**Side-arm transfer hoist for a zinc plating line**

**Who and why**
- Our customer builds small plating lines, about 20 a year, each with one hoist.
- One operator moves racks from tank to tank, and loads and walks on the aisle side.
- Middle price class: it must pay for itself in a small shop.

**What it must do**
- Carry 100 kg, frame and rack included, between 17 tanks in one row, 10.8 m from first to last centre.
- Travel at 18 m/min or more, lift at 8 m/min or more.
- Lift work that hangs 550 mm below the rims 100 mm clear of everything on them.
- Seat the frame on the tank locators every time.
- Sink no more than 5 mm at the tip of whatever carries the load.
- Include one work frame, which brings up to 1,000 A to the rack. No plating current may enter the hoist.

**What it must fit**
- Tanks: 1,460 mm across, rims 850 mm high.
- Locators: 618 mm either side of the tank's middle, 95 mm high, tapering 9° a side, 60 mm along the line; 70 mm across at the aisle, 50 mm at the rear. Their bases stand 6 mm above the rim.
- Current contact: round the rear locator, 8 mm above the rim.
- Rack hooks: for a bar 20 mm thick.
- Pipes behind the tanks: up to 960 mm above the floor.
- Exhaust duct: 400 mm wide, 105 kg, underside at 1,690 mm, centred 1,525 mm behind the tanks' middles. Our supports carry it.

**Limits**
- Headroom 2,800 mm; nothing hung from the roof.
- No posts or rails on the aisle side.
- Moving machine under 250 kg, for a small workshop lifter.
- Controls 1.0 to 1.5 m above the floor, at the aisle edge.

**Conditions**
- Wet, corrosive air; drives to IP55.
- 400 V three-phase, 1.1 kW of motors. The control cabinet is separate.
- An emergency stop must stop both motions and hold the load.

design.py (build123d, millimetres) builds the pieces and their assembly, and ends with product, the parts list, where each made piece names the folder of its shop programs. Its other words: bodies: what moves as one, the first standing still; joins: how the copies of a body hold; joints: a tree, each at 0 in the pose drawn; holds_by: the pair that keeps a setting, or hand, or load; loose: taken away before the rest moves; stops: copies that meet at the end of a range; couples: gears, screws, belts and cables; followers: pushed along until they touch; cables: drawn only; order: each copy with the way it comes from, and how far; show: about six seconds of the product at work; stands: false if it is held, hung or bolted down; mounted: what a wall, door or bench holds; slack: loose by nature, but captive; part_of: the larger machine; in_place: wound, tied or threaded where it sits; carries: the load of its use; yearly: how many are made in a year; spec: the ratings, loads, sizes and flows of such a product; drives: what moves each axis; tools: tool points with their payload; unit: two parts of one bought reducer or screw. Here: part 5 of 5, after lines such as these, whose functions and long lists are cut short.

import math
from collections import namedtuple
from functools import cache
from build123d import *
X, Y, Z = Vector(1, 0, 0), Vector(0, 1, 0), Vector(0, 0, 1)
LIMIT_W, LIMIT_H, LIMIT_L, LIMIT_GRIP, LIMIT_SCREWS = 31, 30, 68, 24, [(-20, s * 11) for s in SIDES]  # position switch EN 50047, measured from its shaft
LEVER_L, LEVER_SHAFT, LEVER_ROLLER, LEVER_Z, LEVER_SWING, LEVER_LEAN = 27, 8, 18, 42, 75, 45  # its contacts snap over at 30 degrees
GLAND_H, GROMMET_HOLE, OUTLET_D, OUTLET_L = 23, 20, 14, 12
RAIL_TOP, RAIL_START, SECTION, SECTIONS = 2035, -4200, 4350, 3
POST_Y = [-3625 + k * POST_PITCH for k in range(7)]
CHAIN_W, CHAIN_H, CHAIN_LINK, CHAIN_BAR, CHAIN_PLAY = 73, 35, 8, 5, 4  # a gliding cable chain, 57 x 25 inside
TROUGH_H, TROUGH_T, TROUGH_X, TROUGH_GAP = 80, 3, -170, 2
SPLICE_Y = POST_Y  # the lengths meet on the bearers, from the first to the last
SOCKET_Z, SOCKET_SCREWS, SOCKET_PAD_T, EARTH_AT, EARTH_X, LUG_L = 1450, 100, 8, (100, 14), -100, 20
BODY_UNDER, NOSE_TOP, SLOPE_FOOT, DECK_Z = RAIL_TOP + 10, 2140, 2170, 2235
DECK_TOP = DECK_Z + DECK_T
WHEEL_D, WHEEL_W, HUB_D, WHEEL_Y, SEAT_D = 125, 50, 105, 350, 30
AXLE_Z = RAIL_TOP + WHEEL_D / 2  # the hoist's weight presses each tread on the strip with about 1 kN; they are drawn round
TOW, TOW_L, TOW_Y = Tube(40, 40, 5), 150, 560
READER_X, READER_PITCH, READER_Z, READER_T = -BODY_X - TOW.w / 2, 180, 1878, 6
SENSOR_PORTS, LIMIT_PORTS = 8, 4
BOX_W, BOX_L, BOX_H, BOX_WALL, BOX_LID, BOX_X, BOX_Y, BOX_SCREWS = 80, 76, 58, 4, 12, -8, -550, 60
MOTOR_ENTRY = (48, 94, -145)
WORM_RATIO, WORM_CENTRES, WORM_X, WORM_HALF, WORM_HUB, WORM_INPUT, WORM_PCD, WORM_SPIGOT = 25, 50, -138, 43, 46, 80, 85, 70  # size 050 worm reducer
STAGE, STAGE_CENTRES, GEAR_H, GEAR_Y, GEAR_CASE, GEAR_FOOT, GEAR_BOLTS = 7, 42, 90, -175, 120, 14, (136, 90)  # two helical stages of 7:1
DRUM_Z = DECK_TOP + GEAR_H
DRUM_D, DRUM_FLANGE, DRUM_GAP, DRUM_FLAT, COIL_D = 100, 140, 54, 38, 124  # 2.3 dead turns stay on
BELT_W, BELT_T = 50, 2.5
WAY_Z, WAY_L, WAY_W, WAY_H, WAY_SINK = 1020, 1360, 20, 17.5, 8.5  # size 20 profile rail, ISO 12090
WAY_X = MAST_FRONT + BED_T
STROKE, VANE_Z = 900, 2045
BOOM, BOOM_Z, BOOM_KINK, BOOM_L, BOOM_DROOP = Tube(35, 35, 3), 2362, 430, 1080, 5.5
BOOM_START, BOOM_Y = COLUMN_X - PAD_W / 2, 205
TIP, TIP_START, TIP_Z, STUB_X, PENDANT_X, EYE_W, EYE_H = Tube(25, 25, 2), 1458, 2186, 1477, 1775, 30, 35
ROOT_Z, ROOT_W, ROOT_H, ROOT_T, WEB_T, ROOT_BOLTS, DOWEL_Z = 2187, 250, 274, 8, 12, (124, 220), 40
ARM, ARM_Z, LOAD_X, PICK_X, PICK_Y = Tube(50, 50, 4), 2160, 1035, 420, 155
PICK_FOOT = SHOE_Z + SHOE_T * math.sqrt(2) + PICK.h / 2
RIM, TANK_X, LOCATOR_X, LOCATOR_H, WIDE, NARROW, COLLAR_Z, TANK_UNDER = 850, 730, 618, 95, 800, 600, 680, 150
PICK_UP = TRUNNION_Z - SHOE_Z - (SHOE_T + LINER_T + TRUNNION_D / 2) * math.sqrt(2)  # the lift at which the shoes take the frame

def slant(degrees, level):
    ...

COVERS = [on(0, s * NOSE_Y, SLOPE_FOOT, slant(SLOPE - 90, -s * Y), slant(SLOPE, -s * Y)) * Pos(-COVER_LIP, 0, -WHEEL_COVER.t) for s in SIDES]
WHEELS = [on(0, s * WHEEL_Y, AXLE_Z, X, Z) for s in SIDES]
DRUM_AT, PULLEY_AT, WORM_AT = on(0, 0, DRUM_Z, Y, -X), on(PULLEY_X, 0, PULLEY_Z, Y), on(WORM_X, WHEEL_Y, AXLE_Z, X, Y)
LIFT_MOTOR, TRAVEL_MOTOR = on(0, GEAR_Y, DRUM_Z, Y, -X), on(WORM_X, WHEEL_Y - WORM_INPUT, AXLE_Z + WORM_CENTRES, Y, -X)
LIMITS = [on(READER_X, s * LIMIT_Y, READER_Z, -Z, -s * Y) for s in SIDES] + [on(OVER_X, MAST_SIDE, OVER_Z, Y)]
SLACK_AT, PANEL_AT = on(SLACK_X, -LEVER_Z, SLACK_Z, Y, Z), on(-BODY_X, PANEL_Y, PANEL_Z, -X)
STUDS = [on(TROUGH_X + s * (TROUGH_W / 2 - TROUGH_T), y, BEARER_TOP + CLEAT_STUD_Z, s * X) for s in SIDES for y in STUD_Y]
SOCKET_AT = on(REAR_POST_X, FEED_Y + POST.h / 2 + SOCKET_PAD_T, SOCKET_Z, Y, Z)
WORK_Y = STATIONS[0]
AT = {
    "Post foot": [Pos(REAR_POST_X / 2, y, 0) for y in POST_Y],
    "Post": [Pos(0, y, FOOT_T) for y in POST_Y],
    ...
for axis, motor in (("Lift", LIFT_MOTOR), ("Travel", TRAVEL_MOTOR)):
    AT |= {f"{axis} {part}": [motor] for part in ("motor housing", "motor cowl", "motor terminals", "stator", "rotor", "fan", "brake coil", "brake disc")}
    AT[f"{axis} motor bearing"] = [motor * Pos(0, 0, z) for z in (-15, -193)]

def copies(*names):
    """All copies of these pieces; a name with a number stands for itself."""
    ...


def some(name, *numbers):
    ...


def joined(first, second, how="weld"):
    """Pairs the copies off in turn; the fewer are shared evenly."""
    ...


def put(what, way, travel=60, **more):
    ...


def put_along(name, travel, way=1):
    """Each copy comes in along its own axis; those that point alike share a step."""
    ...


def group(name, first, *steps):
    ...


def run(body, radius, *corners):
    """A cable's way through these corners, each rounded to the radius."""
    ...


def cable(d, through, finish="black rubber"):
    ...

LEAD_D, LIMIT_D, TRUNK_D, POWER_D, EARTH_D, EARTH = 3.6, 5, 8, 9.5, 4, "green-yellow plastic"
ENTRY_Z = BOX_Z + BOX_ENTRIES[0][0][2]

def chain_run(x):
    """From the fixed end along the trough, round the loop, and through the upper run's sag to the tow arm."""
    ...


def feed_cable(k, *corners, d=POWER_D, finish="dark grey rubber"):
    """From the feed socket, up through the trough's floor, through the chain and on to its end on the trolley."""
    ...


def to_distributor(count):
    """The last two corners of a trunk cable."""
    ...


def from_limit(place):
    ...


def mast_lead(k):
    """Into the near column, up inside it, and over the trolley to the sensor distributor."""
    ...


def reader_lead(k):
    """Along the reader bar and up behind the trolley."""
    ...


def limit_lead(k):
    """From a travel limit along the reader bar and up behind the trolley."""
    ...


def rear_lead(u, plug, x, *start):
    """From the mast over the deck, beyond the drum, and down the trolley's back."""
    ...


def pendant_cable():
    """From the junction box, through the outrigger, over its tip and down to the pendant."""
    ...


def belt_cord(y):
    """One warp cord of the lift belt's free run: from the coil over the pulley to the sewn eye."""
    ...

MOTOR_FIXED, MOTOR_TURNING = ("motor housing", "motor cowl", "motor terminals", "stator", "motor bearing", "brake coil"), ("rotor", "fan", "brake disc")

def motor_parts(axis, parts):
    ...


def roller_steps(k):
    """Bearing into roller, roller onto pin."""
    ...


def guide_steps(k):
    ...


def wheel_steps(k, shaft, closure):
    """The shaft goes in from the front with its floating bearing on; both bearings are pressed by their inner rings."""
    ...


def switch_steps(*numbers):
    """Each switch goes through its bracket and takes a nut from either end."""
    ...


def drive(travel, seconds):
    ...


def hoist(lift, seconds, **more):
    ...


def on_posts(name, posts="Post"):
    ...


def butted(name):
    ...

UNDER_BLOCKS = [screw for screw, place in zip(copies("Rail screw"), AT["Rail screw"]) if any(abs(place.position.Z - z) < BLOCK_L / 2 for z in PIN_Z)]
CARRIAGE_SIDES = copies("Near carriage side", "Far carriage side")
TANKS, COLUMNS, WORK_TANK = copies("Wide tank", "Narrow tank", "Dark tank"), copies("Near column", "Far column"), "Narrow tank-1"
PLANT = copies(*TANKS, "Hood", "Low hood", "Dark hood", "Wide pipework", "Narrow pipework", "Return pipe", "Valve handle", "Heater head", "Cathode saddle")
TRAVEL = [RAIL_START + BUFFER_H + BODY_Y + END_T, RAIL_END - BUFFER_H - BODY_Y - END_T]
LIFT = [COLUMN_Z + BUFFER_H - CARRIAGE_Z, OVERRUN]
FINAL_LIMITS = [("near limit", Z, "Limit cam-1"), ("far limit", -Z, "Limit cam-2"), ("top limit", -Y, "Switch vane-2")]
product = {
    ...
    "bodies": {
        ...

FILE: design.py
        "trolley": copies("Trolley side", "Trolley end", "Bulkhead", "Nose cover", "Wheel cover", "Cover screw", "Deck", "Distributor panel", "Mast beam", "Beam cap", "Mast flange", "Tow arm", "Reader hanger", "Reader bar", "Torque boss",
                          "Guide cheek", "Guide back", "Guide shelf", "Guide bolt", "Guide cover", "Guide cover screw", "Roller pin", "Roller inner ring", "Roller pin circlip", "Roller nut", "Shaft outer ring", "Bearing housing", "Open housing", "Housing bolt",
                          "Housing circlip", "Housing cap", "Shaft seal", "Tow plug", "Mast shim", "Mast dowel", "Head buffer", "Head buffer stud", "Bracket screw",
                          "Limit switch", "Limit screw", "Sensor distributor", "Limit distributor", "Distributor screw", "Lead plug", "Bridging plug", "Cable tie",
                          "Worm case", "Torque arm", "Torque arm screw", "Torque bolt", "Helical case", "Gearbox bolt", *motor_parts("Lift", MOTOR_FIXED), *motor_parts("Travel", MOTOR_FIXED),
                          *COLUMNS, "Mast sleeve", "Pad sleeve", "Mast tie", "Mast foot", "Mast head", "Head stop", "Rail bed", "Slack bracket", "Roller shelf", "Pulley cheek", "Switch bracket", "Mast bolt", "Mast nut", "Buffer", "Buffer stud",
                          "Pulley inner ring", "Short spacer", "Long spacer", "Pulley axle", "Pulley nut", "Guide rail", "Rail screw",
                          "Outrigger pad", "Outrigger spacer", "Outrigger root", "Outrigger boom", "Outrigger stub", "Outrigger tip", "Cable eye", "Outrigger bolt", "Outrigger nut",
                          "Proximity switch", "Slack belt switch", "Switch nut", "Grommet", "Boom bush", "Junction box", "Terminals", "Box screw", "Box lid", "Lid screw", "Gland", "Earth lug-2", "Earth screw-2", "Chain end-2", *some("Chain screw", 3, 4)),
        "carriage": copies(*CARRIAGE_SIDES, "Carriage cap", "Carriage web", "Guide block", "Knuckle", "Knuckle screw", "Knuckle pin", "Pin screw", "Pin circlip", "Anchor ledge", "Switch vane",
                           "Belt shackle", "Anchor pin", "Belt eye", "Anchor bolt", "Anchor spring", "Anchor washer", "Anchor nut", "Arm dowel", "Arm bolt", "Arm root", "Arm tube", "Arm brace", "Arm rib", "Brace rib",
                           "Crosshead", "Crosshead arch", "Arch bolt", "Inner pick up", "Outer pick up", "Pick up cap", "Shoe", "Shoe liner", "Liner screw"),
        "idle wheel": ["Idle shaft-1", "Wheel hub-1", "Tyre-1", "Key-1", "Wheel circlip-1", "Shaft circlip-1", *some("Shaft inner ring", 1, 3)],
        "drive wheel": ["Drive shaft-1", "Wheel hub-2", "Tyre-2", "Key-2", "Key-3", "Wheel circlip-2", "Shaft circlip-2", *some("Shaft inner ring", 2, 4), "Worm wheel-1", "Reducer circlip-1"],
        "travel rotor": motor_parts("Travel", MOTOR_TURNING),
        "drum": copies("Drum", "Output shaft", "Drum cap", "Drum bolt", "Belt clamp", "Clamp screw", "Belt coil"),
        "countershaft": copies("Countershaft"),
        "lift rotor": motor_parts("Lift", MOTOR_TURNING),
        "pulley": copies("Pulley", "Pulley outer ring"),
        **{f"roller {k}": [f"Guide roller-{k}", f"Roller outer ring-{k}", f"Roller bore circlip-{k}", f"Roller cap-{k}"] for k in range(1, 7)},
        **{name: [f"Limit lever-{k + 1}"] for k, (name, _, _) in enumerate(FINAL_LIMITS)},
        "slack lever": copies("Slack belt lever"),
        "pendant": copies("Pendant case", "Pendant seal", "Pendant panel", "Pendant button", "Stop button"),
        "work frame": copies("Work bar", "Bar seat", "Contact seat", "Bar bolt", "Bar nut", "Horn sole", "Inner horn", "Outer horn", "Trunnion", "Rack"),
    },
    # Post frames and rail lengths are welded and painted in the shop. On site the frames are levelled to a line, and the rails are clamped, welded on and touched up.
    "joins": [  # welds: MAG fillets, strip and rail beds along both edges, the rails' butts ground flush; TIG on the horns; screws in tapped steel take thread locker
        *joined("Post", "Post foot"), *joined("Rear post", "Post foot"), *joined("Post cap", copies("Post", "Rear post")), *joined("Bearer", "Post"), *joined("Bearer", copies("Post cap")[len(POST_Y):]), *joined("Socket pad", "Rear post-4"),
        *on_posts("Top rail", "Post cap"), *on_posts("Lower rail"), *on_posts("Flag bar"), *butted("Top rail"), *butted("Running strip"), *butted("Lower rail"), *butted("Flag bar"),
        *joined("Running strip", "Top rail"), *joined("End stop", some("Top rail", 1, 3)), *joined("Limit cam", some("Flag bar", 1, 3)),
        *[[stud, copies("Trough overhang", "Chain trough")[sum(y < place.position.Y for y in SPLICE_Y)], "press"] for stud, place in zip(copies("Trough stud"), STUDS)],
        *joined("Bearer plug", "Bearer", "press"), *joined("Lower rail plug", some("Lower rail", 1, 3), "press"), *joined("Flag bar plug", some("Flag bar", 1, 3), "press"), *joined("Tow plug", ["Tow arm-1", "Reader hanger-2"], "press"),
        *[pair for side in copies("Trolley side") for name in ("Trolley end", "Bulkhead", "Nose cover", "Deck") for pair in joined(name, side)],
        *joined("Mast beam", "Trolley side-2"), *joined("Mast beam", "Deck"), *joined("Beam cap", "Mast beam"), *joined("Mast flange", "Mast beam"),
        *joined(copies("Tow arm", "Reader hanger", "Torque boss", "Distributor panel"), "Trolley side-1"), *joined("Reader hanger", "Reader bar"), *joined("Cable tie", "Reader bar", "tie"),
        *joined("Guide cheek", "Guide back"), *joined("Guide cheek", "Guide shelf"),
        *joined("Roller outer ring", "Guide roller", "press"), *joined("Roller inner ring", "Roller pin", "press"),
        *joined("Roller bore circlip", "Guide roller", "snap"), *joined("Roller pin circlip", "Roller pin", "snap"), *joined("Roller cap", "Guide roller", "press"),
        *joined("Tyre", "Wheel hub", "glue"), *joined("Wheel circlip", copies("Idle shaft", "Drive shaft"), "snap"), *joined("Reducer circlip", "Drive shaft", "snap"),
        *joined("Shaft inner ring", copies("Idle shaft", "Drive shaft") * 2, "press"), *joined("Shaft circlip", copies("Idle shaft", "Drive shaft"), "snap"),
        *joined("Housing circlip", "Open housing", "snap"), *joined(copies("Housing cap", "Shaft seal"), "Open housing", "press"),
        *joined("Short spacer", "Pulley cheek-2", "press"), *joined("Belt eye", "Anchor pin", "linked"), *joined("Pulley outer ring", "Pulley", "press"),
        *[pair for name in ("Mast tie", "Mast foot", "Mast head") for pair in joined(name, COLUMNS)],
        *joined("Mast sleeve", COLUMNS), *joined("Pad sleeve", "Far column"), *joined("Rail bed", COLUMNS), *joined("Head stop", COLUMNS), *joined("Head stop", "Mast head"), *joined("Mast dowel", "Mast flange", "press"),
        *joined("Roller shelf", "Mast tie"), *joined("Pulley cheek", "Mast head"), *joined("Slack bracket", "Mast head"), *joined("Grommet", "Near column", "snap"), *joined("Boom bush", copies("Outrigger root", "Outrigger boom"), "press"),
        *joined(copies("Outrigger pad", "Outrigger spacer", "Outrigger root", "Outrigger boom", "Outrigger stub", "Outrigger tip"), copies("Outrigger spacer", "Outrigger root", "Outrigger boom", "Outrigger stub", "Outrigger tip", "Cable eye")),
        *joined("Carriage web", CARRIAGE_SIDES), *joined("Carriage cap", CARRIAGE_SIDES), *joined("Switch vane", CARRIAGE_SIDES), *joined("Anchor ledge", "Carriage web"),
        *joined("Anchor pin", "Belt shackle", "press"), *joined("Pin circlip", "Anchor pin", "snap"), *joined("Arm dowel", "Carriage web", "press"),  # dowels m6 in H7 with retaining compound, drawn at the nominal size
        *joined(copies("Arm tube", "Arm brace", "Arm rib", "Brace rib"), "Arm root"), *joined(copies("Arm brace", "Arm rib", "Crosshead", "Inner pick up"), "Arm tube"), *joined("Brace rib", "Arm brace"),
        *joined(copies("Outer pick up"), "Crosshead"), *joined("Pick up cap", copies("Outer pick up", "Inner pick up", "Outer pick up")), *joined("Shoe", some("Pick up cap", 3, 4, 5)),
        *joined(copies("Inner horn", "Outer horn"), "Horn sole"), *joined("Trunnion", ["Inner horn-1", "Outer horn-1", "Outer horn-1"]), *joined("Rack", "Work bar", "rests"),
        *joined(copies("Wide lid", "Narrow lid", "Dark lid"), [tank for tank in TANKS if tank != WORK_TANK], "rests"), *joined("Duct", "Bearer", "rests"),
    ],
    "joints": [
        {"name": "travel", "type": "slide", "on": "track", "moves": "trolley", "at": [0, 0, RAIL_TOP], "axis": [0, 1, 0], "range": TRAVEL},
        {"name": "lift", "type": "slide", "on": "trolley", "moves": "carriage", "at": [WAY_X + WAY_H, 0, ROOT_Z], "axis": [0, 0, 1], "range": LIFT},
        *[{"name": name, "type": "hinge", "on": "trolley", "moves": name, "at": list(place.position), "axis": list(place.z_axis.direction)} for name, place in (
            ("idle wheel", WHEELS[0]), ("drive wheel", WHEELS[1]), ("travel rotor", TRAVEL_MOTOR), ("drum", DRUM_AT), ("countershaft", AT["Countershaft"][0]), ("lift rotor", LIFT_MOTOR), ("pulley", PULLEY_AT),
            *[(f"roller {k + 1}", place) for k, place in enumerate(AT["Roller outer ring"])])],
        *[{"name": name, "type": "hinge", "on": "trolley", "moves": name, "at": list((place * Pos(0, 0, LIMIT_GRIP)).position), "axis": list(axis), "range": [0, LEVER_SWING]} for (name, axis, _), place in zip(FINAL_LIMITS, LIMITS)],
        {"name": "slack lever", "type": "hinge", "on": "trolley", "moves": "slack lever", "at": list((SLACK_AT * Pos(0, 0, LIMIT_GRIP)).position), "axis": [0, -1, 0], "range": [90 - LEVER_LEAN - LEVER_SWING, 90 - LEVER_LEAN], "holds_by": "load"},
        {"name": "pendant swing", "type": "hinge", "on": "trolley", "moves": "pendant", "at": [PENDANT_X, BOOM_Y, TIP_Z - EYE_H / 2 - GLAND_H], "axis": [1, 0, 0], "slack": True},  # it hangs on its cable and swings every way
        {"name": "load", "type": "slide", "on": "track", "moves": "work frame", "at": [LOAD_X, WORK_Y, RIM], "axis": [0, 0, 1], "range": [0, -PICK_UP], "loose": True},  # the frame only rests on a rim, and the shoes carry it to any tank
    ],
    "stops": [
        *[{"joint": "travel", "at": TRAVEL[k], "between": [f"Trolley end-{k + 1}", f"End buffer-{k + 1}"]} for k in range(2)],
        *[{"joint": "lift", "at": LIFT[k], "between": [f"Carriage cap-{k + 1}", buffer]} for k, buffer in enumerate(("Buffer-1", "Head buffer-1"))],
    ],
    "followers": [{"joint": name, "between": [f"Limit lever-{k + 1}", cam], "toward": -1} for k, (name, _, cam) in enumerate(FINAL_LIMITS)],
    "couples": [
        {"follows": "drive wheel", "drive": "travel", "friction": True, "between": ["Tyre-2", "Running strip-2"]},
        {"follows": "idle wheel", "drive": "travel", "friction": True, "between": ["Tyre-1", "Running strip-1"]},
        {"follows": "travel rotor", "drive": "drive wheel", "ratio": WORM_RATIO, "between": ["Travel rotor-1", "Worm wheel-1"], "unit": True},
        {"follows": "drum", "drive": "lift", "ratio": -360 / math.pi / (COIL_D - 2.5 * BELT_T), "drum": "Drum-1", "cable": True},  # the drum winds the belt, on 124 down to 111 across; the mean is taken
        {"follows": "countershaft", "drive": "drum", "ratio": -STAGE, "between": ["Countershaft-1", "Output shaft-1"], "unit": True},
        {"follows": "lift rotor", "drive": "countershaft", "ratio": -STAGE, "between": ["Lift rotor-1", "Countershaft-1"], "unit": True},
    ],
    "drives": [  # 3.8 N m x 25 x 0.75 on a wheel of 125, of which the tread passes about 700 N when loaded; 3.8 N m x 49 x 0.95 on a belt line of 126.5; peak 1.5 x
        {"joint": "travel", "by": ["Travel stator-1", "Travel rotor-1"], "rated": 1100, "peak": 1650, "speed": 360, "brake": True},
        {"joint": "lift", "by": ["Lift stator-1", "Lift rotor-1"], "rated": 2750, "peak": 4100, "speed": 170, "brake": True},
    ],
    "tools": [{"on": "Arm tube-1", "at": [LOAD_X, 0, PICK_FOOT], "payload_kg": 100}],
    # The cabinet (isolator, breakers, two inverters, braking resistor, brake rectifiers, safety relay with two contactors, PLC) stands apart and plugs into the feed socket: 39 of its 42 poles.
    # 400 V three-phase, 1.6 A rated and 2.4 A peak, from the lift inverter: lift motor, cable 1 (8 x 0.75 mm2, with earth and protector), through the chain.
    # The lift inverter's torque monitor is the overload cut-out: it stops the hoisting at 1600 N on the belt, 1.25 x the payload.
    # Its brake chopper passes the power of a sinking load to the braking resistor, 400 ohm, 100 W.
    # 400 V three-phase, the same, from the travel inverter: travel motor, cable 2 (8 x 0.75 mm2, with earth and protector), through the chain.
    # 180 V DC, 0.15 A each, from the rectifiers through both safety contactors and the inverters' brake relays: both brakes, two cores of cables 1 and 2.
    # 24 V DC, 0.3 A, from the cabinet's supply, through the chain: junction box, cable 3 (11 cores); sensor distributor, cable 4 (10); limit distributor, cable 5 (4).
    # Sensor distributor, to the PLC: up stop, up slow, down slow, down stop (cables 6 to 9); station slow, stop, slow (10 to 12); taut belt (13), without which it neither lowers nor travels.
    # The PLC travels only while the up stop or the down stop sees the vane; a slow reader brings it down to a creep of 3 m/min for the stop.
    # Limit distributor, two channels in series to the safety relay: the final limits of the lift (14) and of the travel (15, 16). A key switch in the cabinet lets it creep back.
    # Junction box, a terminal for each core of cable 17: six buttons and their common to the PLC, both contacts of the stop button to the safety relay.
    # The safety relay takes the torque off both inverters and opens the contactors, so both brakes close within 60 ms.
    # Earth, 4 mm2: from the socket through the chain to the trolley (cable 18), and to the track (19).
    # The plating current is the plant's: rectifier, cathode saddle, contact seat, work bar, rack.
    "cables": [
        feed_cable(1, (None, -480, None), (TROUGH_X, GEAR_Y + MOTOR_ENTRY[2], DECK_Z), (TROUGH_X + 40, GEAR_Y + MOTOR_ENTRY[2], DRUM_Z + MOTOR_ENTRY[1]), (-30, GEAR_Y + MOTOR_ENTRY[2], DRUM_Z + MOTOR_ENTRY[1])),
        feed_cable(0, (None, -480, None), (-252, -200, 2162), (-252, 20, AXLE_Z + WORM_CENTRES + MOTOR_ENTRY[1]), *[(x, WHEEL_Y - WORM_INPUT + MOTOR_ENTRY[2], AXLE_Z + WORM_CENTRES + MOTOR_ENTRY[1]) for x in (-252, WORM_X - 30)]),
        feed_cable(4, (None, -492, None), (-140, -492, 2226), (-90, -660, 2200), (BOX_X, -660, ENTRY_Z), (BOX_X, BOX_Y - 9, ENTRY_Z)),
        feed_cable(3, (None, -460, None), *to_distributor(SENSOR_PORTS), d=TRUNK_D),
        feed_cable(2, (None, -450, None), *to_distributor(LIMIT_PORTS), d=LIMIT_D),
        *[mast_lead(k) for k in range(4)],
        *[reader_lead(k) for k in (-1, 0, 1)],
        rear_lead(-3, 7, -162, *from_limit(SLACK_AT)),
        rear_lead(3, 9, -176, *from_limit(LIMITS[2]), (125, 100, 2120), (125, 100, DECK_TOP + 4)),
        *[limit_lead(k) for k in range(2)],
        pendant_cable(),
        feed_cable(5, (None, -512, None), (EARTH_X, -512, NOSE_TOP + 3), (EARTH_X, LUG_L - TOW_Y, NOSE_TOP + 3), d=EARTH_D, finish=EARTH),
        cable(EARTH_D, run("track", 12, *[(SOCKET_AT * Pos(u, EARTH_AT[1], w)).position for u, w in ((40, 9), (59, 9), (73, 3), (EARTH_AT[0] - LUG_L, 3))]), EARTH),
        *[cable(CHAIN_H, chain_run(TROUGH_X + k * (CHAIN_W - CHAIN_H) / 2), "black plastic") for k in (-1, 0, 1)],  # together one link chain 8.1 m long, whose loop rolls along the trough at half the travel
        *[belt_cord(BELT_T * (k + 0.5) - BELT_W / 2) for k in range(round(BELT_W / BELT_T))],
    ],
    "order": [  # each weldment is painted before anything is screwed to it; the plant comes in one step
        # Track
        {"put": copies("Post foot")}, put(["Post", "Rear post"], Z), put("Socket pad", Y), put("Post cap", Z), put("Bearer", Z, 320),
        *[put(some(name, *numbers), way, 130) for name, way in (("Top rail", Z), ("Running strip", Z), ("Lower rail", X), ("Flag bar", X)) for numbers in ((1, 3), (2,))],
        put("End stop-1", -Y), put("End stop-2", Y), put("Limit cam", -Z), *put_along("Bearer plug", 20), *put_along("Lower rail plug", 20), *put_along("Flag bar plug", 20),
        put(["End buffer-1", "End buffer stud-1"], Y), put(["End buffer-2", "End buffer stud-2"], -Y),
        put(["Chain trough", "Trough overhang"], Z), *put_along("Trough stud", 20, -1),
        put(copies("Trough bracket")[:len(SPLICE_Y)], -X, 15), put(copies("Trough bracket")[len(SPLICE_Y):], X, 15), *put_along("Trough nut", 15), put("Trough screw", Z),
        put("Glide bar", Z, 85), *put_along("Glide screw", 15), put("Chain end-1", Z, 100), put(some("Chain screw", 1, 2), Z), put("Chain nut", -Z, 15), put("Feed socket", Y), put("Socket screw", Y),
        put("Trough grommet", Z, 20), put("Earth lug-1", Y), put("Earth screw-1", Y),
        put("Flag clamp", X), put("Station flag", -X), put("Flag nut", -X, 20),
        # Trolley
        group("trolley", "Trolley side-1", put("Bulkhead", X), put("Trolley side-2", X), put("Mast beam", X), put("Deck", Z), put("Nose cover", Z), put("Trolley end-1", -Y), put("Trolley end-2", Y),
              put("Mast flange", Z, 180), put("Beam cap", X), put(["Tow arm", "Torque boss", "Distributor panel"], -X), put("Reader hanger", -X, 170), put("Reader bar", -Z),
              *put_along("Tow plug", 20), *wheel_steps(1, "Idle shaft", "Housing cap"), *wheel_steps(2, "Drive shaft", "Shaft seal"), put("Key-3", Z, 10),
              *[put(what, -COVERS[k].z_axis.direction, 30) for k in range(2) for what in (f"Wheel cover-{k + 1}", some("Cover screw", *range(4 * k + 1, 4 * k + 5)))],
              group("travel drive", ["Worm case", "Worm wheel", *motor_parts("Travel", MOTOR_FIXED + MOTOR_TURNING)], put("Torque arm", X), put("Torque arm screw", X)),
              put("@travel drive", -X, 130), put("Torque bolt", -X, 40), put("Reducer circlip", -X, 20), *switch_steps(5, 6, 7),
              *[put([f"Limit switch-{k}", f"Limit lever-{k}"], -Z) for k in (1, 2)], put(some("Limit screw", 1, 2, 3, 4), -Z, 40)),
        put("@trolley", Z, 250),
        *[step for k in range(1, 5) for step in guide_steps(k)], put(some("Guide bolt", 1, 2, 3, 4), -X, 30), put(some("Guide bolt", 5, 6, 7, 8), X, 30),
        # Mast
        group("mast", "Mast tie", put("Near column", -Y), put("Far column", Y), put(some("Mast sleeve", 1, 2, 3, 4), -Y), put([*some("Mast sleeve", 5, 6, 7, 8), "Pad sleeve"], Y),
              put("Mast foot", -Z), put("Roller shelf", -X), put("Mast head", Z), put("Pulley cheek", Z), put(["Head stop", "Rail bed"], X), put("Slack bracket", -X), put("Switch bracket", -Y), put("Bracket screw", -Y, 20),
              *roller_steps(5), *roller_steps(6), put("@roller 5", -Z, 70), put("@roller 6", -Z, 70), put(some("Roller nut", 5, 6), Z, 20),
              *[put([f"{name}-{k}", f"{name} stud-{k}"], way, 20) for name, way in (("Buffer", Z), ("Head buffer", -Z)) for k in (1, 2)],
              put(["Guide rail-1", *some("Guide block", 1, 2)], X), put(["Guide rail-2", *some("Guide block", 3, 4)], X),
              put([screw for screw in copies("Rail screw") if screw not in UNDER_BLOCKS], X, 40), put(UNDER_BLOCKS, X, 40, aside={block: [0, 0, -60] for block in copies("Guide block")}), put("Knuckle", X), put("Knuckle screw", X),
              group("pulley", "Pulley", put(["Pulley inner ring-1", "Pulley outer ring-1"], -Y, 20), put("Long spacer", Y), put(["Pulley inner ring-2", "Pulley outer ring-2"], Y, 20)),
              put("Short spacer", -Y, 15), put("@pulley", Z, 90), put("Pulley axle", -Y, 120), put("Pulley nut", Y, 30), put("Grommet", -Y, 20), *switch_steps(1, 2, 3, 4),
              put(["Limit switch-3", "Limit lever-3"], Y), put(["Slack belt switch", "Slack belt lever"], Y), put(some("Limit screw", 5, 6, 7, 8), Y, 40)),
        put("@mast", X, 250), put(some("Mast bolt", 1, 2, 3, 4), -Y, 80), put(some("Mast bolt", 5, 6, 7, 8), Y, 80), put("Mast shim", -X, 85),
        put(some("Mast nut", 1, 2, 3, 4), Y, 25), put(some("Mast nut", 5, 6, 7, 8), -Y, 25), *put_along("Mast dowel", 25, -1),
        # Carriage
        group("carriage", "Carriage web", put("Anchor ledge", -X), put("Near carriage side", -Y), put("Far carriage side", Y), put(some("Carriage cap", 1, 3), -Z), put(some("Carriage cap", 2, 4), Z),
              put("Switch vane-1", -Y), put("Switch vane-2", Y), put("Arm dowel", X, 30),
              group("anchor", "Belt shackle", put("Anchor bolt", Z, 130), put("Belt eye", Z, 90), put("Anchor pin", -Y, 80), put("Pin circlip", Y, 10)),
              put("@anchor", Z, 150), put("Anchor spring", -Z), put("Anchor washer", -Z), put("Anchor nut", -Z)),
        put("@carriage", X, 150), put(some("Knuckle pin", 1, 2), -Y, 70), put(some("Knuckle pin", 3, 4), Y, 70), *put_along("Pin screw", 15),
        # Lift drive
        group("lift drive", ["Helical case", "Countershaft", "Output shaft", *motor_parts("Lift", MOTOR_FIXED + MOTOR_TURNING)],
              put("Drum", Y), put("Drum cap", Y, 20), put("Drum bolt", Y, 45)),
        put("@lift drive", Z, 30), put("Gearbox bolt", Z, 30),
        put("Belt clamp", Z), put("Clamp screw", Z), {"put": ["Belt coil-1"], "in_place": "wound"},
        # Arm and outrigger
        group("arm", "Arm root", put("Arm tube", X), put("Arm brace", Z, 150), put([*some("Arm rib", 1, 3), "Brace rib-1"], -Y, 130), put([*some("Arm rib", 2, 4), "Brace rib-2"], Y, 130),
              put("Crosshead", X), put("Inner pick up", -Z), put("Outer pick up-1", -Y), put("Outer pick up-2", Y), put(some("Pick up cap", 1, 2), Z), put(some("Pick up cap", 3, 4, 5), -Z), put("Shoe", -Z),
              put("Crosshead arch", X), put("Arch bolt", X, 15), put("Shoe liner", Z, 40), *put_along("Liner screw", 15)),

        put("@arm", X, 30), put("Arm bolt", X, 30),
        group("outrigger", "Outrigger pad", put("Outrigger spacer", Y), put("Outrigger root", Y), put("Outrigger boom", X), put("Outrigger stub", -Z), put("Outrigger tip", -Z), put("Cable eye", X),
              put("Boom bush-1", -X, 20), put("Boom bush-2", slant(-BOOM_DROOP, X), 20)),
        put("@outrigger", Y), put("Outrigger bolt", Y, 120), put("Outrigger nut", -Y, 20),
        # Electrics
        put(["Junction box", "Terminals"], Z), put("Box screw", Z, 70), *put_along("Gland", 15),
        put(["Sensor distributor", "Limit distributor"], -X), put("Distributor screw", -X, 30), put(["Lead plug", "Bridging plug"], -X, 15), {"put": copies("Cable tie"), "in_place": "tied"},
        put("Box lid", Z), put("Lid screw", Z), put("Chain end-2", Z), put(some("Chain screw", 3, 4), Z), put("Earth lug-2", Z), put("Earth screw-2", Z), put(["Pendant case", "Pendant seal", "Pendant panel", "Pendant button", "Stop button"], X),
        # The plant and its load
        put(["Duct", "Damper", "Hose"], -X, 1500), put(PLANT, X), {"put": copies("Wide lid", "Narrow lid", "Dark lid"), "path": [[0, 0, 130], [1400, 0, 0]]},
        group("inner horn", "Horn sole-1", put("Inner horn", Z), put("Trunnion-1", X)), group("outer horn", "Horn sole-2", put("Outer horn", Z), put(some("Trunnion", 2, 3), -X)),
        group("work frame", "Work bar", put(["Bar seat", "Contact seat"], -Z), put("Bar bolt", -Z, 75), put("@inner horn", Z), put("@outer horn", Z), put("Bar nut", Z, 20), {"put": ["Rack-1"], "path": [[0, 0, 50], [0, -60, 0]]}),
        put("@work frame", Z, 750),
    ],
    "show": [
        drive(WORK_Y + READER_PITCH, 1.6),
        hoist(-STROKE, 0.9),
        drive(WORK_Y, 0.3),
        hoist(PICK_UP, 0.2),
        hoist(0, 1.1, load=-PICK_UP),
        hoist(PICK_UP, 1.1, load=0),
        hoist(-STROKE, 0.2),
        drive(WORK_Y + READER_PITCH, 0.3),
        hoist(0, 0.9),
        drive(0, 1.4),
    ],
    "carries": [{"on": copies("Shoe liner"), "newtons": 981}],
    "stands": False,
    "mounted": copies("Post foot", *TANKS),  # four M16 anchors hold each foot; the tanks only stand on the floor
    "spec": {"grams": 922000, "volts": 400, "watts": 1100, "ip": 55},  # an estimate: 187 kg of hoist, 725 kg of track, 10 kg of work frame
}
